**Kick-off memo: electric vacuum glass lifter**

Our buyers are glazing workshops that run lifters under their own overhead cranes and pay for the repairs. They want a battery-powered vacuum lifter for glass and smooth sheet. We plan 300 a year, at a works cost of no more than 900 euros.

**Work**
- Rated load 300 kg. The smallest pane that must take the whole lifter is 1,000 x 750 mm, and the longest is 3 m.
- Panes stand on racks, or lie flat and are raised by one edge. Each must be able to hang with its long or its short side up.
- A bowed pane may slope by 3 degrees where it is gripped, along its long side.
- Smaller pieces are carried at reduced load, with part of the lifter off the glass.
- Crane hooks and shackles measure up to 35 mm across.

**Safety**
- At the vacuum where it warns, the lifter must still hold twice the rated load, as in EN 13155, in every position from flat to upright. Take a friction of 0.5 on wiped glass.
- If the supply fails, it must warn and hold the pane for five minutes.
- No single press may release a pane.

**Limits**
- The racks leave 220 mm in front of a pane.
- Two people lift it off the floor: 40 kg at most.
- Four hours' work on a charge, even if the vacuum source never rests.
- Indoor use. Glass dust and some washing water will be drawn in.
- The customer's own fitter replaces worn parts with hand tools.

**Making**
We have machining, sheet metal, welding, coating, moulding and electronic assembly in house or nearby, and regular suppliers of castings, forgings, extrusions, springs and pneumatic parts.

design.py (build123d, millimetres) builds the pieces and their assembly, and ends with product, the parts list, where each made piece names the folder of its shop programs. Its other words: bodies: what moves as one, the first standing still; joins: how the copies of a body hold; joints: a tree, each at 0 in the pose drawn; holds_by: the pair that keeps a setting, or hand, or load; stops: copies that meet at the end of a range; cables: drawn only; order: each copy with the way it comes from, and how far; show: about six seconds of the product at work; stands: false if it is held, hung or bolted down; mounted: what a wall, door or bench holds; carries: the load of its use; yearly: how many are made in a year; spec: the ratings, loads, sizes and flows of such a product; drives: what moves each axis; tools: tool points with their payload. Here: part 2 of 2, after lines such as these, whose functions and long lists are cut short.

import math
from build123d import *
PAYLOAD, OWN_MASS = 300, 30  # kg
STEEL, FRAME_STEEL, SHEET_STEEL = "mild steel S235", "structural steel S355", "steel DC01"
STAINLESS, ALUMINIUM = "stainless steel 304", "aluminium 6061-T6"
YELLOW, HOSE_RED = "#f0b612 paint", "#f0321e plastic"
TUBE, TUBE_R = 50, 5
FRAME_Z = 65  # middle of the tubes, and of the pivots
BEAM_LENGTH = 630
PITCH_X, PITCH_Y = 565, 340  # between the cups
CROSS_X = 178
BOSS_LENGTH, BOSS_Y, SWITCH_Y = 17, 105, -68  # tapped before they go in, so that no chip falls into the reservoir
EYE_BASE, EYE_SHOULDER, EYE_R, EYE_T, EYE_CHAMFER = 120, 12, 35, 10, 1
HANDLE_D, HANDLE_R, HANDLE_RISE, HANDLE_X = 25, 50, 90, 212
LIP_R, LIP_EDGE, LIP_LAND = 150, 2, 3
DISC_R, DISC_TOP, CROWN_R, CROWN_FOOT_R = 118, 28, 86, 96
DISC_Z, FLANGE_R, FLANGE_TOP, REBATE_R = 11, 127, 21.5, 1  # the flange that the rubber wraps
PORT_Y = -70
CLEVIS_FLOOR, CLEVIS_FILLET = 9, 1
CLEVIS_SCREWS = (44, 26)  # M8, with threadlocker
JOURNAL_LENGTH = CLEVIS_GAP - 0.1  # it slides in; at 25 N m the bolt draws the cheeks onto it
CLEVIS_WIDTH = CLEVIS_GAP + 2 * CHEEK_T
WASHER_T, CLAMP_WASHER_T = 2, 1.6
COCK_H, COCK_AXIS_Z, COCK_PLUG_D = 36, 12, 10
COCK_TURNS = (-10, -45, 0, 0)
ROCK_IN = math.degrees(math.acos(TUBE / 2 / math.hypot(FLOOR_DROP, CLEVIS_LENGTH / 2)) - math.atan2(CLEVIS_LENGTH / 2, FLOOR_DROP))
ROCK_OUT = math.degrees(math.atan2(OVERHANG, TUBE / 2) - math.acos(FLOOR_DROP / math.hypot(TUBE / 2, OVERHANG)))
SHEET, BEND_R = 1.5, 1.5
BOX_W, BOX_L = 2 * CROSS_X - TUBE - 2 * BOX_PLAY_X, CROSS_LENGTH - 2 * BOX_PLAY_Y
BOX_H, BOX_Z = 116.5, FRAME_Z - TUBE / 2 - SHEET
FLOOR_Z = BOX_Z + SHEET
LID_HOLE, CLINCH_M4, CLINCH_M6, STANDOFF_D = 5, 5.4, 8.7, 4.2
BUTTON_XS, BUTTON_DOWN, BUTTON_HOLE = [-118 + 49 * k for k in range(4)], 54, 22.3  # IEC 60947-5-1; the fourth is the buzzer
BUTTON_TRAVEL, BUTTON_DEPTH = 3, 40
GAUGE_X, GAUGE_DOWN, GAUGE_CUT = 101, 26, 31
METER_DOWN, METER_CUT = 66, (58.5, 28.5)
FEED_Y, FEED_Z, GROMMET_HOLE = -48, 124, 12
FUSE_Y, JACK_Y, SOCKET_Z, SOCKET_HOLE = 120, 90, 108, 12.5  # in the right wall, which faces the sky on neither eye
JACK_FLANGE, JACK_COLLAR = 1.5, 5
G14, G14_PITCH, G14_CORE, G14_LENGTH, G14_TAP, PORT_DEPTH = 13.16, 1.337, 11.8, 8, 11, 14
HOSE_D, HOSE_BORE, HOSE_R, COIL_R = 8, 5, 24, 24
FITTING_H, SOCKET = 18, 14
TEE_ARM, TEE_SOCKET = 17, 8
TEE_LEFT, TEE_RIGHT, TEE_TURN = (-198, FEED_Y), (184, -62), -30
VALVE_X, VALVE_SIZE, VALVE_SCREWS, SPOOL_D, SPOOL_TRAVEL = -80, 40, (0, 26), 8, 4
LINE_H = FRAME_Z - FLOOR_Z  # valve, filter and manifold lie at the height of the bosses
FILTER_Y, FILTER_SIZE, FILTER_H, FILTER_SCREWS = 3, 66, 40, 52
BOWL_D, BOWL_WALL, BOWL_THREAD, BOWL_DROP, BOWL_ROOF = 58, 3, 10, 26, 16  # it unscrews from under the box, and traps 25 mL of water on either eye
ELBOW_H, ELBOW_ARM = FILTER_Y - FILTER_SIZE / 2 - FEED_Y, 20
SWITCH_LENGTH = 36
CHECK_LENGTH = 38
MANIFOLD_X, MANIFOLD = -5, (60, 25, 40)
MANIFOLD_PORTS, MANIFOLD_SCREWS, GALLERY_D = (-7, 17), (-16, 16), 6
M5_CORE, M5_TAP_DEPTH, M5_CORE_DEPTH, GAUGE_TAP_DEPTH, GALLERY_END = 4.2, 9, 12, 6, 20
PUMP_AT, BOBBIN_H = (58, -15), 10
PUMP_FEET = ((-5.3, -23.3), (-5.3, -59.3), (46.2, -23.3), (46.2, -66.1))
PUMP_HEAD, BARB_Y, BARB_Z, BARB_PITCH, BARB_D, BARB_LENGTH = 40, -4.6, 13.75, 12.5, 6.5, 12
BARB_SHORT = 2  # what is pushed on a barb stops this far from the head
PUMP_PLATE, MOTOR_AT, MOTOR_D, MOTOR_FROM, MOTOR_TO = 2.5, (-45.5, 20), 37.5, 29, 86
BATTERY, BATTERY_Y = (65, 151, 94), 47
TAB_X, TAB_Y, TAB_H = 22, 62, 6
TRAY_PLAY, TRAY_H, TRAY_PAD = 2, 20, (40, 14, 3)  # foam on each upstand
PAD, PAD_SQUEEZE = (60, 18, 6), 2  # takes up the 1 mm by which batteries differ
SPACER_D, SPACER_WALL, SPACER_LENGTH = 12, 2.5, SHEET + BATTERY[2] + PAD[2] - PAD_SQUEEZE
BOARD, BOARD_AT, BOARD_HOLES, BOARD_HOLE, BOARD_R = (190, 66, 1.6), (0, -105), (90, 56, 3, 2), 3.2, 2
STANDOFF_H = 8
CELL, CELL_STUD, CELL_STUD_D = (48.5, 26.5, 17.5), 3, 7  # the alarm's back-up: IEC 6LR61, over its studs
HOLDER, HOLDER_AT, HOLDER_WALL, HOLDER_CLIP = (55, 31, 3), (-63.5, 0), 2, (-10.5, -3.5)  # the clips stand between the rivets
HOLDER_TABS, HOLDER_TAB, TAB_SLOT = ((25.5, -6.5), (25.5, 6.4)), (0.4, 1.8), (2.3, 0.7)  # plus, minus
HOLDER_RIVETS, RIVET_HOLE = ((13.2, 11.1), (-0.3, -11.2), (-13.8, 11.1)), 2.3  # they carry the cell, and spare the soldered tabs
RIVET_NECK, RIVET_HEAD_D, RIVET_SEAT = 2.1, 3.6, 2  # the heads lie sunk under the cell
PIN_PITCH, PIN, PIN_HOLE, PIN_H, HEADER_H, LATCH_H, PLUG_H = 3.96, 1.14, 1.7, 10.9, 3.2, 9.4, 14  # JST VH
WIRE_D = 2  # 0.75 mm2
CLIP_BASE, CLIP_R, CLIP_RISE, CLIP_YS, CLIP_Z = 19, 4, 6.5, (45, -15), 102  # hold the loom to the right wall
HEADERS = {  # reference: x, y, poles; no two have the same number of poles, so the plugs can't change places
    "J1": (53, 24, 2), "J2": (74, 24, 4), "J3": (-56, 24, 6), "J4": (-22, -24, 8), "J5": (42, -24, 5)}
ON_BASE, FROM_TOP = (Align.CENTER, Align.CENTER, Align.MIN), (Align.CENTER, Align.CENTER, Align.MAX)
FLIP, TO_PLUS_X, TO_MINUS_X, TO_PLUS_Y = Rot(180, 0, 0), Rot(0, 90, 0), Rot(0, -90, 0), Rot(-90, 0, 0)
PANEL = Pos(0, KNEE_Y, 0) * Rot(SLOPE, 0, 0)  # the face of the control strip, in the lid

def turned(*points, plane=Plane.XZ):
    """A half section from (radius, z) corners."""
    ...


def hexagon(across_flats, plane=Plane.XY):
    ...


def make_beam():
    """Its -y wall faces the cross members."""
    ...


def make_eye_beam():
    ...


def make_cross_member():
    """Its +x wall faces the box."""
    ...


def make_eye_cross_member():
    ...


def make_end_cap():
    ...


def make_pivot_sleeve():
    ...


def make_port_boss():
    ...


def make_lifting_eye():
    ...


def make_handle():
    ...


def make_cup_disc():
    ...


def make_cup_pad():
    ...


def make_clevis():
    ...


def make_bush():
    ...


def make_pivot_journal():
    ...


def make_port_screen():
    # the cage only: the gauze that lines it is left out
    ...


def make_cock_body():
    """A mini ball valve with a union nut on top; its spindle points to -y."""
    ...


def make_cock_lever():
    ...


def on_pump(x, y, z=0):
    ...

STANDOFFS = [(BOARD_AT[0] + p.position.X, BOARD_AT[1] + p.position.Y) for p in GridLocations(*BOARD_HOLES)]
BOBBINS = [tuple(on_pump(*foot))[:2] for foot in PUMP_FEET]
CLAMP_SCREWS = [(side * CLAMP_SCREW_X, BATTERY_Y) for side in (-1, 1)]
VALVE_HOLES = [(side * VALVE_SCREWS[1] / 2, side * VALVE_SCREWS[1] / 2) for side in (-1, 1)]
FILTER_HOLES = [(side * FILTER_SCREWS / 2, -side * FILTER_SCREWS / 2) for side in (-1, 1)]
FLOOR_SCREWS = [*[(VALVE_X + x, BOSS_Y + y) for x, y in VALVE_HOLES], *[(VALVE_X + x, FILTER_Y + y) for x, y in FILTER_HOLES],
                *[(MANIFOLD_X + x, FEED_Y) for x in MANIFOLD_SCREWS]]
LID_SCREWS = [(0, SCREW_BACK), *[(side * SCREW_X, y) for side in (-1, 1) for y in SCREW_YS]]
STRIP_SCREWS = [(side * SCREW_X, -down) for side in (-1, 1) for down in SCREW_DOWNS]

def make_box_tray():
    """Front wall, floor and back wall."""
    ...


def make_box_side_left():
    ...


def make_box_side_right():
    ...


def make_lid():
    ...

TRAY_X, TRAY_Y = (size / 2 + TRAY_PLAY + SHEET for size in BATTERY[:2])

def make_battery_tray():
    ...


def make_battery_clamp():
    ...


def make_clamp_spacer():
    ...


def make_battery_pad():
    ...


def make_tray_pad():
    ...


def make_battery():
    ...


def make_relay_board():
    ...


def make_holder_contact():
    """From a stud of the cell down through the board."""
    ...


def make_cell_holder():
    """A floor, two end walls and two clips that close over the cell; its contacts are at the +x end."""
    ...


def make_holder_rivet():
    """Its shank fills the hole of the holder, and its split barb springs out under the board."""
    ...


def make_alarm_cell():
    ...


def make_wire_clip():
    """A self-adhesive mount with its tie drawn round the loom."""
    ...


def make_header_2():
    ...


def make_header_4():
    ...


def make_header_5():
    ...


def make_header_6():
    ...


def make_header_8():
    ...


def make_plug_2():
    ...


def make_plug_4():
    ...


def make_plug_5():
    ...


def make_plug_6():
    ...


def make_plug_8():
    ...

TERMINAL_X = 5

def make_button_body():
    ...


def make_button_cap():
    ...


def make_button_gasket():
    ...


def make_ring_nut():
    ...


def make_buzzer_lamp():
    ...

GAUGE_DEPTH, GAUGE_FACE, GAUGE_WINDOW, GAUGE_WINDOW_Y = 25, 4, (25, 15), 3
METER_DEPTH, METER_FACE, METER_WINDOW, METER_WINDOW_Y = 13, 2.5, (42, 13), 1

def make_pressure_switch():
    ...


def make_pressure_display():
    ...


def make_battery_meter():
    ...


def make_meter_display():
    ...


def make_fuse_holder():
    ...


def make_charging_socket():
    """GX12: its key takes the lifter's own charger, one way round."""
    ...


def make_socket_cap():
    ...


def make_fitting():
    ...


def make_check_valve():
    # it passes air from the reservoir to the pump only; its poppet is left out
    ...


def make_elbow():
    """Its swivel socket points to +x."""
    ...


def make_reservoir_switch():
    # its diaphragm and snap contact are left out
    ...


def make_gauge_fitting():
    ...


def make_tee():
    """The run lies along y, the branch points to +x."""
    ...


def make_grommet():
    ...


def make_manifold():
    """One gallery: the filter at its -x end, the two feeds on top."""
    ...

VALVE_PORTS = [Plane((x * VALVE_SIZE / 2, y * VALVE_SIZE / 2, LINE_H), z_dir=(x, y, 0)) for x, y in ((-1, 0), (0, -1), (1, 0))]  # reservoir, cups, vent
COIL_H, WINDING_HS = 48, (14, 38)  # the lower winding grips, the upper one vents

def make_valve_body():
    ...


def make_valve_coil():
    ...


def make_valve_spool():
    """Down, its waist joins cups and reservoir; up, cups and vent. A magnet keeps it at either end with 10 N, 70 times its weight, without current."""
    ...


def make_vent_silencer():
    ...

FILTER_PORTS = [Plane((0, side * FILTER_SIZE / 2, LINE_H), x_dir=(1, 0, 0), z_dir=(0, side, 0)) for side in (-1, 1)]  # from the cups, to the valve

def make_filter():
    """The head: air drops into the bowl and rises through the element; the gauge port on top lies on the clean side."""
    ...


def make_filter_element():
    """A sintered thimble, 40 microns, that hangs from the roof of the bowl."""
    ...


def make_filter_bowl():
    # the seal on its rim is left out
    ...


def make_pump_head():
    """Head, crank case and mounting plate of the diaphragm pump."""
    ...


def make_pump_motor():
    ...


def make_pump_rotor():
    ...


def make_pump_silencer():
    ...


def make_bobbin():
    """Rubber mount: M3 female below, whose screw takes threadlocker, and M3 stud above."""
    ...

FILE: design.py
def hose(*corners):
    """A length of tube laid through corners in the lifter; its origin is the first of them."""
    corners = [Vector(c) - Vector(corners[0]) for c in corners]
    with BuildPart() as tube:
        with BuildLine():
            FilletPolyline(*corners, radius=HOSE_R) if len(corners) > 2 else Line(*corners)
        with BuildSketch(Plane((0, 0, 0), z_dir=corners[1])):
            Circle(HOSE_D / 2)
            Circle(HOSE_BORE / 2, mode=Mode.SUBTRACT)
        sweep()
    return tube.part


SEAT = FITTING_H - SOCKET  # from a port's face to the end of its tube
BOSS_X = CROSS_X - TUBE / 2
FEED_XS, FEED_FOOT = [MANIFOLD_X + x for x in MANIFOLD_PORTS], FLOOR_Z + MANIFOLD[2] + SEAT
TEES = [Pos(*TEE_LEFT, FEED_Z), Pos(*TEE_RIGHT, FEED_Z) * Rot(0, 0, 180 + TEE_TURN)]
TEE_SEATS = [(tee * Pos(TEE_ARM - TEE_SOCKET, 0)).position for tee in TEES]
FEED_KNEE_X = TEE_RIGHT[0] + (FEED_Y - TEE_RIGHT[1]) / math.tan(math.radians(TEE_TURN))
BARB = on_pump(PUMP_HEAD + BARB_SHORT, BARB_Y, BARB_Z)
RUNS = {
    "Left feed": [(FEED_XS[0], FEED_Y, FEED_FOOT), (FEED_XS[0], FEED_Y, FEED_Z), TEE_SEATS[0]],
    "Right feed": [(FEED_XS[1], FEED_Y, FEED_FOOT), (FEED_XS[1], FEED_Y, FEED_Z), (FEED_KNEE_X, FEED_Y, FEED_Z), TEE_SEATS[1]],
    "Manifold tube": [(VALVE_X + ELBOW_ARM - SOCKET, FEED_Y, FRAME_Z), (MANIFOLD_X - MANIFOLD[0] / 2 - SEAT, FEED_Y, FRAME_Z)],
    "Filter tube": [(VALVE_X, BOSS_Y - VALVE_SIZE / 2 - SEAT, FRAME_Z), (VALVE_X, FILTER_Y + FILTER_SIZE / 2 + SEAT, FRAME_Z)],
    "Reservoir tube": [(SEAT - BOSS_X, BOSS_Y, FRAME_Z), (VALVE_X - VALVE_SIZE / 2 - SEAT, BOSS_Y, FRAME_Z)],
    "Pump tube": [BARB, BARB + (0, 2 * BARB_LENGTH, 0), (BARB.X, BOSS_Y, FRAME_Z), (BOSS_X - CHECK_LENGTH + SOCKET, BOSS_Y, FRAME_Z)],
}


def make_left_feed():
    return hose(*RUNS["Left feed"])


def make_right_feed():
    return hose(*RUNS["Right feed"])


def make_manifold_tube():
    return hose(*RUNS["Manifold tube"])


def make_filter_tube():
    return hose(*RUNS["Filter tube"])


def make_reservoir_tube():
    return hose(*RUNS["Reservoir tube"])


def make_pump_tube():
    with BuildPart() as tube:
        add(hose(*RUNS["Pump tube"]))
        with Locations(TO_PLUS_Y):  # stretched over the barb
            Cylinder(BARB_D / 2 + 1.2, BARB_LENGTH - BARB_SHORT, align=ON_BASE)
            Cylinder(BARB_D / 2, BARB_LENGTH - BARB_SHORT, align=ON_BASE, mode=Mode.SUBTRACT)
    return tube.part


# ---------------------------------------------------------------- Standard parts

def socket_screw(d, length, head_d, head_h, key, crown):
    with BuildPart() as screw:
        Cylinder(head_d / 2, head_h, align=ON_BASE)
        fillet(screw.edges().sort_by(Axis.Z)[-1], crown)
        Cylinder(d / 2, length, align=FROM_TOP)
        extrude(hexagon(key, Plane.XY.offset(head_h)), -head_h / 2, mode=Mode.SUBTRACT)
    return screw.part


def nut(d, across_flats, height):
    with BuildPart() as part:
        extrude(hexagon(across_flats), height)
        Hole(d / 2)
    return part.part


def ring(*points):
    with BuildPart() as part:
        revolve(turned(*points))
    return part.part


def make_pivot_bolt():
    return socket_screw(10, 90, 16, 10, 8, 1)


def make_clamp_screw():
    return socket_screw(6, 110, 10, 6, 5, 0.6)


def make_floor_screw():
    return socket_screw(5, 8, 9.5, 2.75, 3, 2.3)


def make_small_screw():
    return socket_screw(3, 6, 5.7, 1.65, 2, 1.4)


def make_lid_screw():
    with BuildPart() as screw:
        Cylinder(4, 3.1, align=ON_BASE)
        fillet(screw.edges().sort_by(Axis.Z)[-1], 1.7)
        Cylinder(2, 6, align=FROM_TOP)
        with Locations((0, 0, 3.1)):
            Box(4.4, 1, 3.6, mode=Mode.SUBTRACT)
            Box(1, 4.4, 3.6, mode=Mode.SUBTRACT)
    return screw.part


def make_clevis_screw():
    with BuildPart() as screw:
        revolve(turned((0, -20), (4, -20), (4, -4.96), (8.96, 0), (0, 0)))
        extrude(hexagon(5), -3.5, mode=Mode.SUBTRACT)
    return screw.part


def lock_nut(d, across_flats, height, collar_d, overall):
    with BuildPart() as part:
        extrude(hexagon(across_flats), height)
        Cylinder(collar_d / 2, overall, align=ON_BASE)
        Hole(d / 2)
    return part.part


def make_pivot_nut():
    return lock_nut(10, 16, 8.4, 15, 11.4)


def make_pump_nut():
    return lock_nut(3, 5.5, 2.4, 5.2, 4)


def make_socket_nut():
    return nut(12, 15, 3)


def make_fuse_nut():
    return nut(12, 15, 3)


def make_pivot_washer():
    return ring((5.25, 0), (10, 0), (10, WASHER_T), (5.25, WASHER_T))


def make_clamp_washer():
    return ring((3.2, 0), (6, 0), (6, CLAMP_WASHER_T), (3.2, CLAMP_WASHER_T))


def make_lid_nut():
    return ring((2, -0.9), (CLINCH_M4 / 2, -0.9), (CLINCH_M4 / 2, 0), (3.95, 0), (3.95, 2), (2, 2))


def make_clamp_nut():
    return ring((3, -0.9), (CLINCH_M6 / 2, -0.9), (CLINCH_M6 / 2, 0), (5.5, 0), (5.5, 4), (3, 4))


def make_standoff():
    return ring((1.5, 0), (STANDOFF_D / 2, 0), (STANDOFF_D / 2, STANDOFF_H), (1.5, STANDOFF_H))


# ---------------------------------------------------------------- Places

CORNERS = ((-1, 1), (1, 1), (-1, -1), (1, -1))
CUPS = [Pos(x * PITCH_X / 2, y * PITCH_Y / 2) * Rot(0, 0, 90 - 90 * y) for x, y in CORNERS]  # each with its port toward the middle
PIVOTS = [cup * Pos(0, 0, FRAME_Z) * TO_PLUS_Y for cup in CUPS]  # z points outboard along the bolt
COCKS = [cup * Pos(0, PORT_Y, DISC_TOP) * Rot(0, 0, turn) for cup, turn in zip(CUPS, COCK_TURNS)]
LID = Pos(0, 0, BOX_Z + BOX_H)
BUTTONS = [LID * PANEL * Pos(x, -BUTTON_DOWN) for x in BUTTON_XS]
GAUGE, METER = LID * PANEL * Pos(GAUGE_X, -GAUGE_DOWN), LID * PANEL * Pos(GAUGE_X, -METER_DOWN)
LID_FIXINGS = [*[LID * Pos(*p) for p in LID_SCREWS], *[LID * PANEL * Pos(*p) for p in STRIP_SCREWS]]
VALVE, BLOCK = Pos(VALVE_X, BOSS_Y, FLOOR_Z), Pos(MANIFOLD_X, FEED_Y, FLOOR_Z)
FILTER = Pos(VALVE_X, FILTER_Y, FLOOR_Z)
PUMP = Pos(on_pump(0, 0)) * Rot(0, 0, 90)
MOTOR = PUMP * Pos(MOTOR_FROM, *MOTOR_AT) * TO_PLUS_X
CELLS = Pos(0, BATTERY_Y, FLOOR_Z + SHEET)
CLAMP_Z = FLOOR_Z + SPACER_LENGTH
UPSTANDS = [Pos(0, BATTERY_Y, FLOOR_Z + TRAY_H - 1 - TRAY_PAD[1] / 2) * Rot(0, 0, 90 * k) * Pos(0, SHEET - half) * TO_PLUS_Y for k, half in enumerate((TRAY_Y, TRAY_X) * 2)]
PCB = Pos(*BOARD_AT, BOX_Z + STANDOFF_H)
BACK_UP = PCB * Pos(*HOLDER_AT, BOARD[2])
PLUGS = {ref: PCB * Pos(x, y, BOARD[2]) for ref, (x, y, _) in HEADERS.items()}
BY_POLES = {poles: PLUGS[ref] for ref, (_, _, poles) in HEADERS.items()}
FUSE, JACK = (Pos(BOX_W / 2, y, SOCKET_Z) * TO_PLUS_X for y in (FUSE_Y, JACK_Y))
LEFT_BOSS, SWITCH_BOSS = (Pos(-BOSS_X, y, FRAME_Z) * TO_PLUS_X for y in (BOSS_Y, SWITCH_Y))
RIGHT_BOSS = Pos(BOSS_X, BOSS_Y, FRAME_Z) * TO_MINUS_X
BOSSES = [LEFT_BOSS, RIGHT_BOSS, SWITCH_BOSS]
CLIPS = [Pos(BOX_W / 2 - SHEET, y, CLIP_Z) * TO_MINUS_X for y in CLIP_YS]
GAUGE_PORT = FILTER * Pos(0, 0, FILTER_H)
FITTINGS = [LEFT_BOSS, VALVE * VALVE_PORTS[0].location, VALVE * VALVE_PORTS[1].location, BLOCK * Pos(-MANIFOLD[0] / 2, 0, LINE_H) * TO_MINUS_X,
            *[BLOCK * Pos(x, 0, MANIFOLD[2]) for x in MANIFOLD_PORTS], FILTER * FILTER_PORTS[1].location]


def copies(piece, places):
    return [place * piece for place in places]


if __name__ == "__main__":
    assembly = Compound(children=[
        Pos(0, PITCH_Y / 2, FRAME_Z) * make_eye_beam(),  # Eye beam-1
        Pos(0, -PITCH_Y / 2, FRAME_Z) * Rot(0, 0, 180) * make_beam(),  # Beam-1
        Pos(-CROSS_X, 0, FRAME_Z) * make_eye_cross_member(),  # Eye cross member-1
        Pos(CROSS_X, 0, FRAME_Z) * Rot(0, 180, 0) * make_cross_member(),  # Cross member-1
        *copies(make_end_cap(), [Pos(x * BEAM_LENGTH / 2, y * PITCH_Y / 2, FRAME_Z) * Rot(0, -90 * x, 0) for x, y in CORNERS]),  # End cap
        *copies(make_pivot_sleeve(), [p * Pos(0, 0, -TUBE / 2) for p in PIVOTS]),  # Pivot sleeve
        *copies(make_port_boss(), BOSSES),  # Port boss
        *copies(make_lifting_eye(), [Rot(0, 0, a) * Pos(0, out + TUBE / 2, FRAME_Z - EYE_T / 2) for a, out in ((0, PITCH_Y / 2), (90, CROSS_X))]),  # Lifting eye
        *copies(make_handle(), [Pos(x, 0, FRAME_Z + TUBE / 2) for x in (-HANDLE_X, HANDLE_X)]),  # Handle
        *copies(make_bush(), [p * turn * Pos(0, 0, TUBE / 2) for p in PIVOTS for turn in (Rot(), FLIP)]),  # Bush
        *copies(make_pivot_journal(), [p * Pos(0, 0, -JOURNAL_LENGTH / 2) for p in PIVOTS]),  # Pivot journal
        *copies(make_cup_disc(), CUPS),  # Cup disc
        *copies(make_cup_pad(), CUPS),  # Cup pad
        *copies(make_port_screen(), [p * Pos(0, 0, -PORT_DEPTH) for p in (*COCKS, *BOSSES)]),  # Port screen
        *copies(make_clevis(), [c * Pos(0, 0, DISC_TOP) for c in CUPS]),  # Clevis
        *copies(make_clevis_screw(), [c * Pos(0, 0, DISC_TOP + CLEVIS_FLOOR - 0.04) * p for c in CUPS for p in GridLocations(*CLEVIS_SCREWS, 2, 2)]),  # Clevis screw
        *copies(make_pivot_washer(), [p * turn * Pos(0, 0, CLEVIS_WIDTH / 2) for p in PIVOTS for turn in (Rot(), FLIP)]),  # Pivot washer
        *copies(make_pivot_bolt(), [p * Pos(0, 0, CLEVIS_WIDTH / 2 + WASHER_T) for p in PIVOTS]),  # Pivot bolt
        *copies(make_pivot_nut(), [p * FLIP * Pos(0, 0, CLEVIS_WIDTH / 2 + WASHER_T) for p in PIVOTS]),  # Pivot nut
        *copies(make_cock_body(), COCKS),  # Cock body
        *copies(make_cock_lever(), [c * Pos(0, 0, COCK_AXIS_Z) for c in COCKS]),  # Cock lever
        Pos(0, 0, BOX_Z) * make_box_tray(),  # Box tray-1
        Pos(-BOX_W / 2, 0, BOX_Z) * make_box_side_left(),  # Box side left-1
        Pos(BOX_W / 2, 0, BOX_Z) * make_box_side_right(),  # Box side right-1
        *copies(make_lid_nut(), [p * FLIP * Pos(0, 0, 2 * SHEET) for p in LID_FIXINGS]),  # Lid nut
        *copies(make_clamp_nut(), [Pos(*p, BOX_Z) * FLIP for p in CLAMP_SCREWS]),  # Clamp nut
        *copies(make_standoff(), [Pos(*p, BOX_Z) for p in STANDOFFS]),  # Standoff
        LID * make_lid(),  # Lid-1
        *copies(make_lid_screw(), LID_FIXINGS),  # Lid screw
        *copies(make_button_body(), BUTTONS[0:1]),  # Suction button
        *copies(make_button_cap(), BUTTONS[0:1]),  # Suction cap
        *copies(make_button_body(), BUTTONS[1:2]),  # Release button
        *copies(make_button_cap(), BUTTONS[1:2]),  # Release cap
        *copies(make_button_body(), BUTTONS[2:3]),  # Power button
        *copies(make_button_cap(), BUTTONS[2:3]),  # Power cap
        *copies(make_button_gasket(), BUTTONS[:3]),  # Button gasket
        BUTTONS[3] * make_buzzer_lamp(),  # Buzzer lamp-1
        *copies(make_ring_nut(), [b * Pos(0, 0, -SHEET) for b in BUTTONS]),  # Ring nut
        GAUGE * make_pressure_switch(),  # Pressure switch-1
        GAUGE * Pos(0, GAUGE_WINDOW_Y, GAUGE_FACE) * make_pressure_display(),  # Pressure display-1
        METER * make_battery_meter(),  # Battery meter-1
        METER * Pos(0, METER_WINDOW_Y, METER_FACE) * make_meter_display(),  # Meter display-1
        FUSE * make_fuse_holder(),  # Fuse holder-1
        FUSE * FLIP * Pos(0, 0, SHEET) * make_fuse_nut(),  # Fuse nut-1
        JACK * make_charging_socket(),  # Charging socket-1
        JACK * FLIP * Pos(0, 0, SHEET) * make_socket_nut(),  # Socket nut-1
        JACK * Pos(0, 0, JACK_FLANGE + 0.5) * make_socket_cap(),  # Socket cap-1
        Pos(0, BATTERY_Y, FLOOR_Z) * make_battery_tray(),  # Battery tray-1
        *copies(make_tray_pad(), UPSTANDS),  # Tray pad
        CELLS * make_battery(),  # Battery-1
        Pos(0, BATTERY_Y, CLAMP_Z - PAD[2]) * make_battery_pad(),  # Battery pad-1
        Pos(0, BATTERY_Y, CLAMP_Z) * make_battery_clamp(),  # Battery clamp-1
        *copies(make_clamp_spacer(), [Pos(*p, FLOOR_Z) for p in CLAMP_SCREWS]),  # Clamp spacer
        *copies(make_clamp_washer(), [Pos(*p, CLAMP_Z + SHEET) for p in CLAMP_SCREWS]),  # Clamp washer
        *copies(make_clamp_screw(), [Pos(*p, CLAMP_Z + SHEET + CLAMP_WASHER_T) for p in CLAMP_SCREWS]),  # Clamp screw
        PCB * make_relay_board(),  # Relay board-1
        BACK_UP * make_cell_holder(),  # Cell holder-1
        *copies(make_holder_contact(), [BACK_UP * Pos(*p) for p in HOLDER_TABS]),  # Holder contact
        *copies(make_holder_rivet(), [BACK_UP * Pos(*p, RIVET_SEAT) for p in HOLDER_RIVETS]),  # Holder rivet
        BACK_UP * Pos(0, 0, HOLDER[2] + CELL[2] / 2) * make_alarm_cell(),  # Alarm cell-1
        BY_POLES[2] * make_header_2(),  # Header 2-1
        BY_POLES[2] * make_plug_2(),  # Plug 2-1
        BY_POLES[4] * make_header_4(),  # Header 4-1
        BY_POLES[4] * make_plug_4(),  # Plug 4-1
        BY_POLES[5] * make_header_5(),  # Header 5-1
        BY_POLES[5] * make_plug_5(),  # Plug 5-1
        BY_POLES[6] * make_header_6(),  # Header 6-1
        BY_POLES[6] * make_plug_6(),  # Plug 6-1
        BY_POLES[8] * make_header_8(),  # Header 8-1
        BY_POLES[8] * make_plug_8(),  # Plug 8-1
        *copies(make_wire_clip(), CLIPS),  # Wire clip
        *copies(make_small_screw(), [*[Pos(*p, BOX_Z + STANDOFF_H + BOARD[2]) for p in STANDOFFS], *[Pos(*p, BOX_Z) * FLIP for p in BOBBINS]]),  # Small screw
        *copies(make_floor_screw(), [Pos(*p, BOX_Z) * FLIP for p in FLOOR_SCREWS]),  # Floor screw
        PUMP * make_pump_head(),  # Pump head-1
        MOTOR * make_pump_motor(),  # Pump motor-1
        MOTOR * make_pump_rotor(),  # Pump rotor-1
        PUMP * Pos(PUMP_HEAD + BARB_SHORT, BARB_Y, BARB_Z + BARB_PITCH) * TO_PLUS_X * make_pump_silencer(),  # Pump silencer-1
        *copies(make_bobbin(), [Pos(*p, FLOOR_Z) for p in BOBBINS]),  # Bobbin
        *copies(make_pump_nut(), [Pos(on_pump(*p, PUMP_PLATE)) for p in PUMP_FEET]),  # Pump nut
        RIGHT_BOSS * make_check_valve(),  # Check valve-1
        SWITCH_BOSS * make_reservoir_switch(),  # Reservoir switch-1
        VALVE * make_valve_body(),  # Valve body-1
        VALVE * Pos(0, 0, VALVE_SIZE) * make_valve_coil(),  # Valve coil-1
        VALVE * Pos(0, 0, SPOOL_TRAVEL) * make_valve_spool(),  # Valve spool-1
        VALVE * VALVE_PORTS[2].location * make_vent_silencer(),  # Vent silencer-1
        FILTER * make_filter(),  # Filter-1
        FILTER * Pos(0, 0, BOWL_ROOF) * make_filter_element(),  # Filter element-1
        FILTER * make_filter_bowl(),  # Filter bowl-1
        FILTER * FILTER_PORTS[0].location * make_elbow(),  # Elbow-1
        BLOCK * make_manifold(),  # Manifold-1
        *copies(make_fitting(), FITTINGS),  # Fitting
        GAUGE_PORT * make_gauge_fitting(),  # Gauge fitting-1
        *copies(make_grommet(), [Pos(x * BOX_W / 2, FEED_Y, FEED_Z) * Rot(0, 90 * x, 0) for x in (-1, 1)]),  # Grommet
        *copies(make_tee(), TEES),  # Tee
        Pos(RUNS["Left feed"][0]) * make_left_feed(),  # Left feed-1
        Pos(RUNS["Right feed"][0]) * make_right_feed(),  # Right feed-1
        Pos(RUNS["Manifold tube"][0]) * make_manifold_tube(),  # Manifold tube-1
        Pos(RUNS["Filter tube"][0]) * make_filter_tube(),  # Filter tube-1
        Pos(RUNS["Reservoir tube"][0]) * make_reservoir_tube(),  # Reservoir tube-1
        Pos(RUNS["Pump tube"][0]) * make_pump_tube(),  # Pump tube-1
    ])


# ---------------------------------------------------------------- Hoses and wires

def at(place, x=0, y=0, z=0):
    return list((place * Pos(x, y, z)).position)


def way(place, x=0, y=0, z=1):
    return list(Vector(at(place, x, y, z)) - place.position)


def laid(d, finish, start, via, end, body="frame"):
    """A cable from start to end, each a point and a heading, curving smoothly through the points of via."""
    points = [Vector(p) for p in (start[0], *via, end[0])]
    bends = [["frame", list(p), list(((p - a).normalized() + (b - p).normalized()).normalized())] for a, p, b in zip(points, points[1:], points[2:])]
    return {"d": d, "finish": finish, "through": [[body, *start], *bends, ["frame", *end]]}


def coiled_hose(cup, stations, turns, tail, mouth):
    """From a cup's cock through its coil and tail to one mouth of a tee.
    stations: x, y, z of the coil's axis, and the bearing and slant of its loops, at its start, middle and end."""
    def point(turn):
        t = turn / turns
        x, y, z, bearing, slant = (a * (1 - t) * (1 - 2 * t) + 4 * b * t * (1 - t) + c * t * (2 * t - 1) for a, b, c in zip(*stations))
        return at(Pos(x, y, z) * Rot(0, 0, bearing) * Rot(-slant, 0, 0), COIL_R * math.cos(turn * math.tau), 0, COIL_R * math.sin(turn * math.tau))

    tee, coil = TEES[cup % 2], [point(k / 8) for k in range(round(8 * turns) + 1)]
    return laid(HOSE_D, HOSE_RED, (at(COCKS[cup], z=COCK_H), [0, 0, 1]), [*coil, *tail], (at(tee, y=mouth * TEE_ARM), way(tee, 0, -mouth, 0)), f"cup {cup + 1}")


def pin(ref, number):
    return at(PLUGS[ref], (number - (HEADERS[ref][2] + 1) / 2) * PIN_PITCH, 0, PLUG_H), [0, 0, -1]


def leads(ref, pole, terminals, via, colours=("red", "black"), d=WIRE_D):
    """Wires side by side from a part's terminals to its plug, from that pole on."""
    shifts = [(k - (len(terminals) - 1) / 2) * d for k in range(len(terminals))]
    return [laid(d, f"{colour} plastic", terminal, [(x + s / 2, y + s / 2, z + s) for x, y, z in via], pin(ref, k))
            for k, (terminal, colour, s) in enumerate(zip(terminals, colours, shifts), pole)]


def tabs(place, xs, y, z):
    return [(at(place, x, y, z), way(place, z=math.copysign(1, z))) for x in xs]


def panel_leads(ref, pole, place, terminals, turn_x, height, **more):
    """From the lid out along one lane to a turn and back along another to the plug: slack to tip the lid open."""
    start, end = place.position.X, Vector(pin(ref, pole + (len(terminals) - 1) / 2)[0])
    step = math.copysign(1, turn_x - start)
    out, back = LANES
    bend = (out - back) / 2
    first, last = start + 16 * step, turn_x - bend * step
    level = [(first + 20 * step, out)] if abs(last - first) > 60 else []
    run = [(first, out), *level, (last, out), (turn_x, out - bend), (last, back), (end.X + 20 * step, back)]
    return leads(ref, pole, terminals, [*[(x, y, height) for x, y in run], (end.X + 3 * step, end.Y + 4, min(height + 2, 78))], **more)


def loom(terminal, before, slot, after, ref, number):
    """A wire through both clips, in one of the six slots of the bundle."""
    across, up = (slot // 2 - 1) * WIRE_D, (slot % 2 - 0.5) * WIRE_D
    held = [at(clip, across, y, CLIP_RISE + up) for clip in CLIPS for y in (6, -6)]
    return laid(WIRE_D, "red plastic" if number % 2 else "black plastic", terminal, [*before, *held, *after], pin(ref, number))


LANES = (-96, -116)
HOSES = [
    coiled_hose(0, [(-261, 108, 80, 199, -23), (-243, 81, 95, 201, -29), (-227, 45, 111, 176, -51)], 7.5, [], 1),
    coiled_hose(1, [(279, 79, 83, 70, 4), (283, 36, 97, 9, 16), (239, 8, 109, -50, 8)], 6.25, [(208, 12, 126)], -1),
    coiled_hose(2, [(-260, -108, 78, 165, 28), (-242, -91, 101, 167, 56), (-223, -80, 128, 179, 81)], 4.5, [], -1),
    coiled_hose(3, [(261, -111, 79, 28, -22), (231, -97, 100, 28, -47), (201, -90, 132, 1, -73)], 5.375, [], 1),
    laid(4, "blue plastic", (at(GAUGE_PORT, z=14), [0, 0, 1]),
         [(-74, -5, 110), (-56, -28, 111), (-30, -36, 107), (22, -36, 104), (48, -38, 88), (60, -43, 69), (80, -53, 59), (101, -68, 53), (108, -90, 49),
          (114, -101, 49), (125, -105, 49), (136, -100, 49), (141, -88, 50), (137, -58, 55), (120, -42, 65), (103, -51, 81)],
         (at(GAUGE, z=-GAUGE_DEPTH - 10), way(GAUGE))),  # to the pressure switch, with a loop for opening the lid
]
PAIR = (-TERMINAL_X, TERMINAL_X)
FUSE_TABS, PLUS_TAB, MINUS_TAB = tabs(FUSE, (-3, 3), 0, -28), *[at(CELLS, x, TAB_Y, BATTERY[2] + TAB_H - 2) for x in (TAB_X + 3, 3 - TAB_X)]
JACK_TABS, MOTOR_TABS = tabs(JACK, (-2, 2), 0, -12), tabs(MOTOR, (-14, 14), 0, MOTOR_TO - MOTOR_FROM + 6)
COIL_TABS = [(at(VALVE, x, -20, VALVE_SIZE + height), [0, -1, 0]) for height in WINDING_HS for x in PAIR]
WIRES = [
    laid(WIRE_D, "red plastic", (PLUS_TAB, [1, 0, 0]), [(50, 112, 136), (95, 119, 114)], (FUSE_TABS[0][0], [1, 0, 0])),
    loom(FUSE_TABS[1], [(108, 110, 104), (111, 88, 103), (132, 66, 102)], 5, [(133, -52, 102), (100, -74, 93), (56, -78, 82)], "J1", 1),
    loom((MINUS_TAB, [1, 0, 0]), [(10, 92, 141), (45, 84, 138), (124, 66, 112)], 4, [(136, -53, 101), (101, -77, 92), (60, -80, 80)], "J1", 2),
    loom(JACK_TABS[0], [(126, 84, 110), (134, 70, 107)], 3, [(133, -52, 99), (102, -74, 89), (73, -79, 78)], "J2", 1),
    loom(JACK_TABS[1], [(128, 84, 106), (137, 71, 104)], 2, [(136, -53, 98), (103, -77, 88), (76, -81, 76)], "J2", 2),
    loom(MOTOR_TABS[0], [(116, 88, 89), (135, 74, 97)], 1, [(133, -52, 96), (106, -74, 84), (81, -79, 76)], "J2", 3),
    loom(MOTOR_TABS[1], [(116, 91, 66), (139, 78, 88)], 0, [(136, -53, 95), (107, -77, 83), (84, -81, 74)], "J2", 4),
    *leads("J3", 1, tabs(SWITCH_BOSS, PAIR, 0, SWITCH_LENGTH + TAB_H), [(-95, -70, 69), (-79, -77, 78), (-67, -81, 75)]),
    *leads("J3", 3, COIL_TABS, [(-90, 50, 100), (-97, 0, 93), (-82, -46, 89), (-58, -73, 82)], colours=("green", "black", "red", "blue")),
    *[wire for pole, place, turn_x, height in zip((7, 3, 1, 5), BUTTONS, (35, -135, -105, 90), (72.5, 81.5, 77, 81.5))
      for wire in panel_leads("J4", pole, place, tabs(place, PAIR, 0, -BUTTON_DEPTH), turn_x, height)],
    *panel_leads("J5", 1, METER, tabs(METER, PAIR, 0, -METER_DEPTH - 4), -15, 86),
    *panel_leads("J5", 3, GAUGE, tabs(GAUGE, (-3, 0, 3), -10, -GAUGE_DEPTH - 4), 0, 90, colours=("brown", "blue", "black"), d=1.3),
]


# ---------------------------------------------------------------- Product

def made(name, material, finish):
    return {name: {"folder": name.lower().replace(" ", "_"), "material": material, "finish": finish}}


def bought(name, what, material, finish, grams, *threads, **more):
    return {name: {"bought": what, "material": material, "finish": finish, "grams": grams, **({"threads": list(threads)} if threads else {}), **more}}


def thread(male, d, pitch, start, end):
    return {"male": male, "d": d, "pitch": pitch, "from": list(start), "to": list(end)}


def numbered(name, numbers):
    return [f"{name}-{k}" for k in numbers]

def cup_copies(k):
    return [*[f"{name}-{k}" for name in ("Cup disc", "Cup pad", "Port screen", "Clevis", "Pivot journal", "Pivot bolt", "Pivot nut", "Cock body")],
            *numbered("Clevis screw", range(4 * k - 3, 4 * k + 1)), *numbered("Pivot washer", (2 * k - 1, 2 * k))]


def put(names, direction=None, travel=None, **more):
    return {"put": [names] if isinstance(names, str) else names, **({"from": list(direction), "travel": travel} if direction else {}), **more}


def group(name, steps, direction, travel):
    return [{"group": name, "steps": steps}, put("@" + name, direction, travel)]


UP, DOWN, RIGHT, LEFT, BACK, FRONT = (0, 0, 1), (0, 0, -1), (1, 0, 0), (-1, 0, 0), (0, 1, 0), (0, -1, 0)
OUT, IN = way(PANEL), way(PANEL, z=-1)  # square to the control strip
FOUR, SIX, KEYS = range(1, 5), range(1, 7), ("Suction", "Release", "Power")
G14_MALE, M22_MALE = thread(True, G14, G14_PITCH, (0, 0, 0), (0, 0, -G14_LENGTH)), thread(True, 22, 1, (0, 0, 0), (0, 0, -14))
BUTTON_KINDS = ("push button 22 mm, momentary, 1 NO, 10 A, green", "push button 22 mm, momentary, 1 NO, 10 A, red", "push button switch 22 mm, latching, 1 NO, 10 A, green")
COCK, VACUUM_PUMP = "mini ball valve G1/4 to 8 mm hose", "diaphragm vacuum pump with DC motor 12 V 15 W, 15 L/min, -80 kPa"
SOLENOID = "latching solenoid valve 3/2 G1/4 for vacuum, direct acting, bistable, two windings 12 V 5 W"
TRAP = "vacuum filter and water trap G1/4, 40 micron element"
PP3_HOLDER = "PCB holder for a PP3, MPD BA9VPC, nickel-plated contacts"
BEAMS, MEMBERS = ("Eye beam-1", "Beam-1"), ("Eye cross member-1", "Cross member-1")
CONNECTORS = [f"{poles}-1" for poles in BY_POLES]
SWITCH, GAUGE_12V = "digital vacuum pressure switch 12 V, NPN output", "battery meter 12 V with LCD"


def beam_steps(k):
    ends = (2 * k - 1, 2 * k)
    return [put(BEAMS[k - 1]), put(numbered("Pivot sleeve", ends), BACK, 60), put(f"End cap-{ends[0]}", LEFT, 20), put(f"End cap-{ends[1]}", RIGHT, 20)]


def cup_steps(k):
    """A 3 mm shim on the floor of the clevis brings its holes in line with the journal; it is drawn out once the bolt is in."""
    outboard, inboard = way(PIVOTS[k - 1]), way(PIVOTS[k - 1], z=-1)
    return [
        put(f"Bush-{2 * k - 1}", outboard, 20), put(f"Bush-{2 * k}", inboard, 20), put(f"Pivot journal-{k}", outboard, 60),
        # the pad comes out of the mould already on its disc
        *group(f"cup {k}", [put(f"Cup disc-{k}"), put(f"Cup pad-{k}", DOWN, 30), put(f"Port screen-{k}", UP, 20), put(f"Clevis-{k}", UP, 20),
                            put(numbered("Clevis screw", range(4 * k - 3, 4 * k + 1)), UP, 70)], DOWN, 60),
        put(f"Pivot washer-{2 * k - 1}", outboard, 20), put(f"Pivot bolt-{k}", outboard, 100), put(f"Pivot washer-{2 * k}", inboard, 20), put(f"Pivot nut-{k}", inboard, 20),
        put([f"Cock body-{k}", f"Cock lever-{k}"], UP, 40)]


product = {
    "name": "Battery vacuum glass lifter, four cups, 300 kg",
    "yearly": 300,
    "pieces": {
        **made("Beam", FRAME_STEEL, YELLOW), **made("Eye beam", FRAME_STEEL, YELLOW), **made("Cross member", FRAME_STEEL, YELLOW),
        **made("Eye cross member", FRAME_STEEL, YELLOW), **made("End cap", STEEL, YELLOW), **made("Pivot sleeve", STEEL, YELLOW),
        **made("Port boss", STEEL, YELLOW), **made("Lifting eye", FRAME_STEEL, YELLOW), **made("Handle", STEEL, YELLOW),
        **made("Box tray", SHEET_STEEL, YELLOW), **made("Box side left", SHEET_STEEL, YELLOW), **made("Box side right", SHEET_STEEL, YELLOW),
        **made("Lid", SHEET_STEEL, YELLOW), **made("Battery tray", SHEET_STEEL, YELLOW), **made("Battery clamp", SHEET_STEEL, "zinc steel"),
        **made("Clamp spacer", STEEL, "zinc steel"), **made("Battery pad", "foam", "black foam"), **made("Tray pad", "foam", "black foam"),
        **made("Cup disc", ALUMINIUM, "aluminium"), **made("Cup pad", "rubber NBR", "black rubber"),
        **made("Clevis", ALUMINIUM, "aluminium"), **made("Pivot journal", STAINLESS, "stainless steel"),
        **made("Manifold", ALUMINIUM, "aluminium"), **made("Relay board", "FR4", "green plastic"),
        **{name: {"bought": size, "finish": "zinc steel"} for name, size in {
            "Pivot bolt": "ISO4762 M10x90", "Pivot washer": "ISO7089 M10", "Pivot nut": "ISO7040 M10", "Clevis screw": "ISO10642 M8x20",
            "Lid screw": "ISO7045 M4x6", "Lid nut": "CLINCH M4", "Clamp screw": "ISO4762 M6x110", "Clamp washer": "ISO7089 M6",
            "Clamp nut": "CLINCH M6", "Standoff": "STANDOFF M3x8",
            "Small screw": "ISO7380 M3x6", "Floor screw": "ISO7380 M5x8", "Pump nut": "ISO10511 M3"}.items()},
        **bought("Bush", "flanged plain bush 16 x 18 x 12, PTFE-lined bronze", "phosphor bronze", "bronze", 7),
        **bought("Port screen", "port strainer for G1/4, 80 micron gauze", STAINLESS, "stainless steel", 1),
        **bought("Cock body", COCK, "brass CW617N", "chrome", 50, G14_MALE), **bought("Cock lever", COCK, "PA6", "black plastic", 6),
        **{k: v for key, kind, colour in zip(KEYS, BUTTON_KINDS, ("#12845a", "#f03c1e", "#12845a")) for k, v in {
            **bought(f"{key} button", kind, ALUMINIUM, "aluminium", 40, M22_MALE), **bought(f"{key} cap", kind, "PC", f"{colour} plastic", 3)}.items()},
        **bought("Button gasket", "panel gasket for a 22 mm push button", "rubber NBR", "black rubber", 1),
        **bought("Buzzer lamp", "flashing buzzer lamp 22 mm, red LED, 12 V 0.3 W, sounds from 6 V", "PC", "#6e1410 plastic", 22, M22_MALE),
        **bought("Ring nut", "ring nut M22 x 1", "PA6", "black plastic", 2, thread(False, 22, 1, (0, 0, 0), (0, 0, -6))),
        **bought("Pressure switch", SWITCH, "PBT-GF30", "#e8e0d8 plastic", 45), **bought("Pressure display", SWITCH, "PC", "#701c14 plastic", 1),
        **bought("Battery meter", GAUGE_12V, "ABS", "black plastic", 20), **bought("Meter display", GAUGE_12V, "PC", "#1cb478 plastic", 1),
        **bought("Fuse holder", "panel fuse holder with slotted cap and fuse 5 x 20, 5 A slow", "bakelite", "black plastic", 8, thread(True, 12, 1, (0, 0, 0), (0, 0, -10))),
        **bought("Fuse nut", "panel nut M12 x 1", "PA6", "black plastic", 1, thread(False, 12, 1, (0, 0, 0), (0, 0, 3))),
        **bought("Charging socket", "keyed panel socket GX12, 2 pins, 5 A", "zinc", "chrome", 7,
                 thread(True, 12, 1, (0, 0, 0), (0, 0, -8)), thread(True, 12, 1, (0, 0, JACK_FLANGE), (0, 0, JACK_FLANGE + JACK_COLLAR))),
        **bought("Socket nut", "panel nut M12 x 1, brass", "brass CW617N", "chrome", 2, thread(False, 12, 1, (0, 0, 0), (0, 0, 3))),
        **bought("Socket cap", "screw-on dust cap for GX12", "PA6", "black plastic", 1, thread(False, 12, 1, (0, 0, 0), (0, 0, JACK_COLLAR - 0.5))),
        **bought("Battery", "sealed lead-acid battery 12 V 9 Ah", "ABS", "#303234 plastic", 2600),
        **{k: v for n in BY_POLES for k, v in {**bought(f"Header {n}", f"JST VH connector header, {n} pins, 10 A", "brass C260", "white plastic", n / 4),
                                               **bought(f"Plug {n}", f"JST VH plug, {n} pins, 10 A", "PA6", "white plastic", n / 4)}.items()},
        **bought("Cell holder", PP3_HOLDER, "PA6", "black plastic", 9), **bought("Holder contact", PP3_HOLDER, "brass C260", "chrome", 0.5),
        **bought("Holder rivet", "nylon push-in rivet (split arrow clip) for a 2.3 mm hole, grip 3.6", "PA6", "white plastic", 0.03, flexible=True),
        **bought("Alarm cell", "alkaline cell 9 V, 6LR61 (PP3)", SHEET_STEEL, "black paint", 46),
        **bought("Wire clip", "self-adhesive cable tie mount 19 x 19, with tie", "PA6", "white plastic", 1),
        **bought("Pump head", VACUUM_PUMP, "PA6-GF30", "black plastic", 95), **bought("Pump motor", VACUUM_PUMP, "steel DC01", "zinc steel", 140),
        **bought("Pump rotor", VACUUM_PUMP, "copper", "copper", 70),
        **bought("Pump silencer", "push-on silencer for a 6.5 mm barb", "HDPE", "white plastic", 2),
        **bought("Bobbin", "vibration mount 10 x 10, M3 male and female", "rubber NR", "black rubber", 3,
                 thread(False, 3, 0.5, (0, 0, 0), (0, 0, 5.5)), thread(True, 3, 0.5, (0, 0, BOBBIN_H), (0, 0, BOBBIN_H + 7))),
        **bought("Check valve", "check valve G1/4 to 8 mm push-in, for vacuum", "brass CW617N", "chrome", 35, G14_MALE),
        **bought("Valve body", SOLENOID, ALUMINIUM, "aluminium", 140, *[thread(False, G14, G14_PITCH, p.origin, p.offset(-G14_TAP).origin) for p in VALVE_PORTS],
                 *[thread(False, 5, 0.8, (*p, 0), (*p, M5_TAP_DEPTH)) for p in VALVE_HOLES]),
        **bought("Valve coil", SOLENOID, "PBT-GF30", "black plastic", 140), **bought("Valve spool", SOLENOID, "stainless steel 430", "stainless steel", 14),
        **bought("Vent silencer", "silencer G1/4", "brass CW617N", "brass", 14, G14_MALE),
        **bought("Reservoir switch", "mechanical vacuum switch G1/4, 1 NC, 12 V 4 A, opens at -72 kPa, closes at -65", "brass CW617N", "brass", 60, G14_MALE),
        **bought("Filter", TRAP, "PA6-GF30", "black plastic", 150, *[thread(False, G14, G14_PITCH, p.origin, p.offset(-G14_TAP).origin) for p in FILTER_PORTS],
                 *[thread(False, 5, 0.8, (*p, 0), (*p, M5_TAP_DEPTH)) for p in FILTER_HOLES], thread(False, BOWL_D, 1.5, (0, 0, 0), (0, 0, BOWL_THREAD)),
                 thread(False, 5, 0.8, (0, 0, FILTER_H), (0, 0, FILTER_H - GAUGE_TAP_DEPTH))),
        **bought("Filter element", TRAP, "HDPE", "white plastic", 2),
        **bought("Filter bowl", "clear filter bowl M58 x 1.5, with its seal", "PC", "clear", 20, thread(True, BOWL_D, 1.5, (0, 0, 0), (0, 0, BOWL_THREAD))),
        **bought("Elbow", "push-in swivel elbow G1/4 to 8 mm", "brass CW617N", "chrome", 26, G14_MALE),
        **bought("Fitting", "push-in fitting G1/4 to 8 mm", "brass CW617N", "chrome", 18, G14_MALE),
        **bought("Gauge fitting", "push-in fitting M5 to 4 mm", "brass CW617N", "chrome", 4, thread(True, 5, 0.8, (0, 0, 0), (0, 0, -4))),
        **bought("Tee", "hose tee 8 mm with union nuts", "brass CW617N", "brass", 28),
        **bought("Grommet", "grommet 8 mm for a 12 mm hole", "rubber NBR", "black rubber", 1),
        **{k: v for name, run in RUNS.items() for k, v in bought(
            name, f"polyurethane hose 8 x 5, {name.lower()}", "TPU", HOSE_RED, round(0.037 * Polyline(*run).length), flexible=True).items()},
    },
    "bodies": {"frame": [], **{f"cup {k}": cup_copies(k) for k in FOUR}, **{f"lever {k}": [f"Cock lever-{k}"] for k in FOUR},
               **{f"{key.lower()} cap": [f"{key} cap-1"] for key in KEYS}, "spool": ["Valve spool-1"], "rotor": ["Pump rotor-1"]},
    "joins": [
        # MAG: airtight all round on the frame, stitched on the box; the battery tray is spot-welded; the beads are left off
        *[[f"{name}-{k}", BEAMS[(k - 1) // 2], "weld"] for name in ("End cap", "Pivot sleeve") for k in FOUR],
        *[[name, beam, "weld"] for name in (*MEMBERS, "Handle-1", "Handle-2") for beam in BEAMS],
        *[[f"Port boss-{k}", MEMBERS[(k - 1) % 2], "weld"] for k in (1, 2, 3)],
        ["Lifting eye-1", BEAMS[0], "weld"], ["Lifting eye-2", MEMBERS[0], "weld"],
        *[[name, "Box tray-1", "weld"] for name in ("Box side left-1", "Box side right-1", "Battery tray-1", *MEMBERS)],
        # self-clinching: the sheet flows into a knurl and an undercut
        *[[f"Lid nut-{k}", "Box tray-1" if k == 1 else "Box side left-1" if p.position.X < 0 else "Box side right-1", "press"] for k, p in enumerate(LID_FIXINGS, 1)],
        *[[name, "Box tray-1", "press"] for name in (*numbered("Clamp nut", (1, 2)), *numbered("Standoff", SIX))],
        *[[f"Bush-{k}", f"Pivot sleeve-{(k + 1) // 2}", "press"] for k in range(1, 9)],
        *[[f"Cup pad-{k}", f"Cup disc-{k}", "overmould"] for k in FOUR],
        ["Pressure switch-1", "Lid-1", "snap"], ["Battery meter-1", "Lid-1", "snap"], ["Battery pad-1", "Battery clamp-1", "glue"],
        *[[name, "Box side right-1", "glue"] for name in numbered("Wire clip", (1, 2))], *[[name, "Battery tray-1", "glue"] for name in numbered("Tray pad", FOUR)],
        ["Grommet-1", "Box side left-1", "snap"], ["Grommet-2", "Box side right-1", "snap"],
        ["Pump silencer-1", "Pump head-1", "press"], ["Pump tube-1", "Pump head-1", "press"],  # stretched over the pump's barbs
        *[[f"{tube}-1", end, "press"] for tube, ends in {  # gripped by a collet or a union nut, and can be let go
            "Reservoir tube": ("Fitting-1", "Fitting-2"), "Filter tube": ("Fitting-3", "Fitting-7"), "Manifold tube": ("Elbow-1", "Fitting-4"),
            "Left feed": ("Fitting-5", "Tee-1"), "Right feed": ("Fitting-6", "Tee-2"), "Pump tube": ("Check valve-1",)}.items() for end in ends],
        *[pair for size in CONNECTORS for pair in ([f"Header {size}", "Relay board-1", "solder"], [f"Plug {size}", f"Header {size}", "snap"])],
        *[pair for rivet in numbered("Holder rivet", (1, 2, 3)) for pair in ([rivet, "Cell holder-1", "press"], [rivet, "Relay board-1", "snap"])],
        *[[name, "Relay board-1", "solder"] for name in numbered("Holder contact", (1, 2))], ["Alarm cell-1", "Cell holder-1", "snap"],
    ],
    "joints": [
        *[{"name": f"rock {k}", "type": "hinge", "on": "frame", "moves": f"cup {k}", "at": at(PIVOTS[k - 1]), "axis": [0, CORNERS[k - 1][0], 0],
           "range": [-ROCK_OUT, ROCK_IN], "holds_by": "load"} for k in FOUR],  # free between its stops until the pane sets it
        *[{"name": f"cock {k}", "type": "hinge", "on": f"cup {k}", "moves": f"lever {k}", "at": at(COCKS[k - 1], z=COCK_AXIS_Z), "axis": way(COCKS[k - 1], 0, 1, 0),
           "range": [0, 90], "holds_by": [f"Cock body-{k}", f"Cock lever-{k}"]} for k in FOUR],
        *[{"name": key.lower(), "type": "slide", "on": "frame", "moves": f"{key.lower()} cap", "at": at(place), "axis": IN, "range": [0, BUTTON_TRAVEL],
           "holds_by": [f"{key} button-1", f"{key} cap-1"]} for key, place in zip(KEYS, BUTTONS)],  # power latches; the other two spring back
        {"name": "vent", "type": "slide", "on": "frame", "moves": "spool", "at": at(VALVE, z=LINE_H), "axis": UP, "range": [-SPOOL_TRAVEL, 0]},
        {"name": "pump", "type": "hinge", "on": "frame", "moves": "rotor", "at": at(MOTOR), "axis": way(MOTOR)},
    ],
    "stops": [{"joint": f"rock {k}", "at": angle, "between": [f"Clevis-{k}", stop]}
              for k in FOUR for angle, stop in ((-ROCK_OUT, f"End cap-{k}"), (ROCK_IN, BEAMS[(k - 1) // 2]))],
    # The battery gives 12 V through the 5 A fuse holder to J1 of the relay board, where it parts into two rails. The five plugs are polarised, and differ in their number of poles.
    #   Pump rail, F1, 2 A slow: J2.3-4 pump motor, 1.2 A, by relay K2 (10 A). A jammed pump (4.8 A) blows F1 alone.
    #   Control rail, F3, 1 A slow, 0.6 A at most: J4.1-2 power button. While the cups grip, latching relay K1 bridges it, so pump and alarm can't be switched off.
    #     J3.1-2 reservoir switch: pulls in K2 at -65 kPa and drops it at -72, gripping or not, so the reservoir is charged before the pick
    #     J4.7-8 suction button: works the grip winding of the valve (J3.3-4, 0.4 A) and sets K1. The valve stays as it is when the supply goes or comes
    #     J4.3-4 release button, in series with suction: both, held for 3 s, work the vent winding (J3.5-6, 0.4 A); letting go sooner moves nothing
    #     J5.3-5 pressure switch, 40 mA: holds relay K3 in while the cups are beyond -60 kPa and the battery is over 11 V; J5.1-2 battery meter, 5 mA
    #   Alarm rail, from the control rail or the 9 V cell on the board: J4.5-6 buzzer lamp, 25 mA. It sounds whenever the cups grip and K3 is out.
    #   J2.1-2 charging socket, 14.7 V 2 A, through F2, 2.5 A slow, and a diode: its pins are dead.
    "cables": [*HOSES, *WIRES],  # the coiled hoses and the gauge line are air tubes, 8 x 5 and 4 x 2.5
    "order": [
        *beam_steps(1), put("Lifting eye-1", BACK, 60),
        *group("left member", [put(MEMBERS[0]), put(numbered("Port boss", (1, 3)), RIGHT, 30), put("Lifting eye-2", LEFT, 60)], FRONT, 30),
        *group("right member", [put(MEMBERS[1]), put("Port boss-2", LEFT, 30)], FRONT, 30),
        *group("front beam", beam_steps(2), FRONT, 30),
        put(numbered("Handle", (1, 2)), UP, 30),  # the frame is blown through by its bosses and tested for leaks before the box hides any seam
        *group("box", [
            put("Box tray-1"), put("Lid nut-1", DOWN, 10), put([*numbered("Clamp nut", (1, 2)), *numbered("Standoff", SIX)], DOWN, 20), put("Battery tray-1", UP, 130),
            *group("left side", [put("Box side left-1"), put(numbered("Lid nut", (2, 3, 4)), DOWN, 10), put(numbered("Lid nut", (8, 9)), IN, 10)], LEFT, 30),
            *group("right side", [put("Box side right-1"), put(numbered("Lid nut", (5, 6, 7)), DOWN, 10), put(numbered("Lid nut", (10, 11)), IN, 10)], RIGHT, 30)], DOWN, 130),
        *[step for k in FOUR for step in cup_steps(k)],
        put(numbered("Port screen", (5, 7)), path=[[35, 0, 0], [0, 0, 100]]), put("Port screen-6", path=[[-35, 0, 0], [0, 0, 100]]), put("Reservoir switch-1", RIGHT, 30),
        put("Fitting-1", RIGHT, 30), put("Check valve-1", LEFT, 30), put("Reservoir tube-1", RIGHT, 30),
        {"group": "valve", "steps": [put(["Valve body-1", "Valve coil-1", "Valve spool-1"]), put("Fitting-2", LEFT, 20), put("Fitting-3", FRONT, 20)]},
        put("@valve", path=[[18, 0, 0], [0, 0, 120]]),
        put(numbered("Floor screw", (1, 2)), DOWN, 20), put("Vent silencer-1", path=[[10, 0, 0], [0, 0, 100]]),
        put("Filter tube-1", FRONT, 30),
        {"group": "filter", "steps": [put(["Filter-1", "Filter element-1"]), put("Fitting-7", BACK, 20), put("Elbow-1", FRONT, 20), put("Gauge fitting-1", UP, 20)]},
        put("@filter", path=[[0, -16, 0], [0, 0, 120]]),
        put(numbered("Floor screw", (3, 4)), DOWN, 20), put("Filter bowl-1", DOWN, 30), put("Manifold tube-1", RIGHT, 30),
        {"group": "manifold", "steps": [put("Manifold-1"), put("Fitting-4", LEFT, 20), put(numbered("Fitting", (5, 6)), UP, 20)]},
        put("@manifold", path=[[16, 0, 0], [0, 0, 120]]), put(numbered("Floor screw", (5, 6)), DOWN, 20),
        *group("pump", [put(["Pump head-1", "Pump motor-1", "Pump rotor-1"]), put(numbered("Bobbin", FOUR), DOWN, 20), put(numbered("Pump nut", (1, 2, 3)), UP, 50),
                        put("Pump nut-4", path=[[0, 0, 4.7], [30, 0, 0]]), put("Pump silencer-1", BACK, 20)], UP, 120),
        put(numbered("Small screw", (7, 8, 9, 10)), DOWN, 20), put("Pump tube-1", in_place="threaded"),
        put("Grommet-1", LEFT, 15), put("Grommet-2", RIGHT, 15), put(["Left feed-1", "Right feed-1"], in_place="threaded"),
        put("Tee-1", LEFT, 12), put("Tee-2", way(TEES[1], -1, 0, 0), 12),
        *group("board", [put("Relay board-1"), put([f"Header {size}" for size in CONNECTORS], UP, 20),
                         put(["Cell holder-1", *numbered("Holder contact", (1, 2))], UP, 20), put(numbered("Holder rivet", (1, 2, 3)), UP, 30)], UP, 120),
        put(numbered("Small screw", SIX), UP, 30), put("Alarm cell-1", UP, 30),
        put(numbered("Wire clip", (1, 2)), path=[[-18, 0, 0], [0, 0, 80]]), put(["Fuse holder-1", "Charging socket-1"], RIGHT, 40),
        put(["Fuse nut-1", "Socket nut-1"], path=[[-32, 0, 0], [0, -10, 0], [0, 0, 60]]), put("Socket cap-1", RIGHT, 15),
        *[put(f"Tray pad-{k}", path=[way(place, z=5), [0, 0, 120]]) for k, place in enumerate(UPSTANDS, 1)],
        put("Battery-1", UP, 130), put(numbered("Clamp spacer", (1, 2)), UP, 130),
        *group("clamp", [put("Battery clamp-1"), put("Battery pad-1", DOWN, 10)], UP, 30),
        put(numbered("Clamp washer", (1, 2)), UP, 30), put(numbered("Clamp screw", (1, 2)), UP, 130),
        put([f"Plug {size}" for size in CONNECTORS], UP, 30),
        *group("lid", [put("Lid-1"), put(numbered("Button gasket", (1, 2, 3)), OUT, 10), *[put([f"{key} button-1", f"{key} cap-1"], OUT, 50) for key in KEYS],
                       put("Buzzer lamp-1", OUT, 50), put(numbered("Ring nut", FOUR), IN, 50),
                       put(["Pressure switch-1", "Pressure display-1"], OUT, 45), put(["Battery meter-1", "Meter display-1"], OUT, 25)], UP, 90),
        put(numbered("Lid screw", range(1, 8)), UP, 20), put(numbered("Lid screw", range(8, 12)), OUT, 20),
    ],
    "show": [
        {"move": {f"rock {k}": ROCK_IN - 0.1 for k in FOUR}, "seconds": 0.6},
        {"move": {f"rock {k}": 0.1 - ROCK_OUT for k in FOUR}, "seconds": 0.9},
        {"move": {**{f"rock {k}": 0 for k in FOUR}, **{f"cock {k}": 90 for k in FOUR}}, "seconds": 0.7},
        {"move": {f"cock {k}": 0 for k in FOUR}, "seconds": 0.5},
        {"move": {"power": BUTTON_TRAVEL}, "seconds": 0.3},
        {"light": True, "seconds": 0.3},
        {"move": {"pump": 1440}, "seconds": 0.7, "steady": True},
        {"move": {"suction": BUTTON_TRAVEL, "vent": -SPOOL_TRAVEL}, "seconds": 0.3},
        {"move": {"suction": 0, "pump": 2880}, "seconds": 0.7, "steady": True},
        {"move": {"suction": BUTTON_TRAVEL, "release": BUTTON_TRAVEL}, "seconds": 0.8},
        {"move": {"vent": 0}, "seconds": 0.2},
        {"move": {"suction": 0, "release": 0}, "seconds": 0.3},
    ],
    "drives": [  # the crane moves the lifter and the pane sets the cups: only the pump and the release valve are powered
        {"joint": "pump", "by": ["Pump motor-1", "Pump rotor-1"], "rated": 0.025, "peak": 0.1, "speed": 18000},
        {"joint": "vent", "by": ["Valve coil-1", "Valve spool-1"], "rated": 10, "peak": 15, "speed": 200},
    ],
    "tools": [{"on": BEAMS[0], "at": [0, 0, 0], "payload_kg": PAYLOAD}],
    "carries": [{"on": numbered("Cup disc", FOUR), "newtons": 9.81 * PAYLOAD, "way": FRONT}],
    "stands": False, "mounted": ["Lifting eye-1"],  # it swings on a hook in either eye, and is stored lying on its cups
    "spec": {
        "grams": 1000 * OWN_MASS,
        "size": [PITCH_X + 2 * LIP_R, PITCH_Y + 2 * LIP_R, None], "volts": 12, "watts": 17,
        "loads": [{"on": "Lifting eye-2", "newtons": 9.81 * (PAYLOAD + OWN_MASS), "way": LEFT}],
        "flows": [
            {"of": "air", "bar": -0.72, "in": at(CUPS[0], 0, PORT_Y, DISC_Z + 1), "out": at(COCKS[0], z=COCK_H - 4), "open": {"cock 1": 0}, "shut": {"cock 1": 90}, "bore": 4},
            {"of": "air", "bar": -0.72, "in": at(TEES[0]), "out": at(PUMP, PUMP_HEAD, BARB_Y, BARB_Z + BARB_PITCH), "open": {"vent": -SPOOL_TRAVEL}, "shut": {"vent": 0}, "bore": 2},  # the vacuum ends at the diaphragm
        ],
    },
}
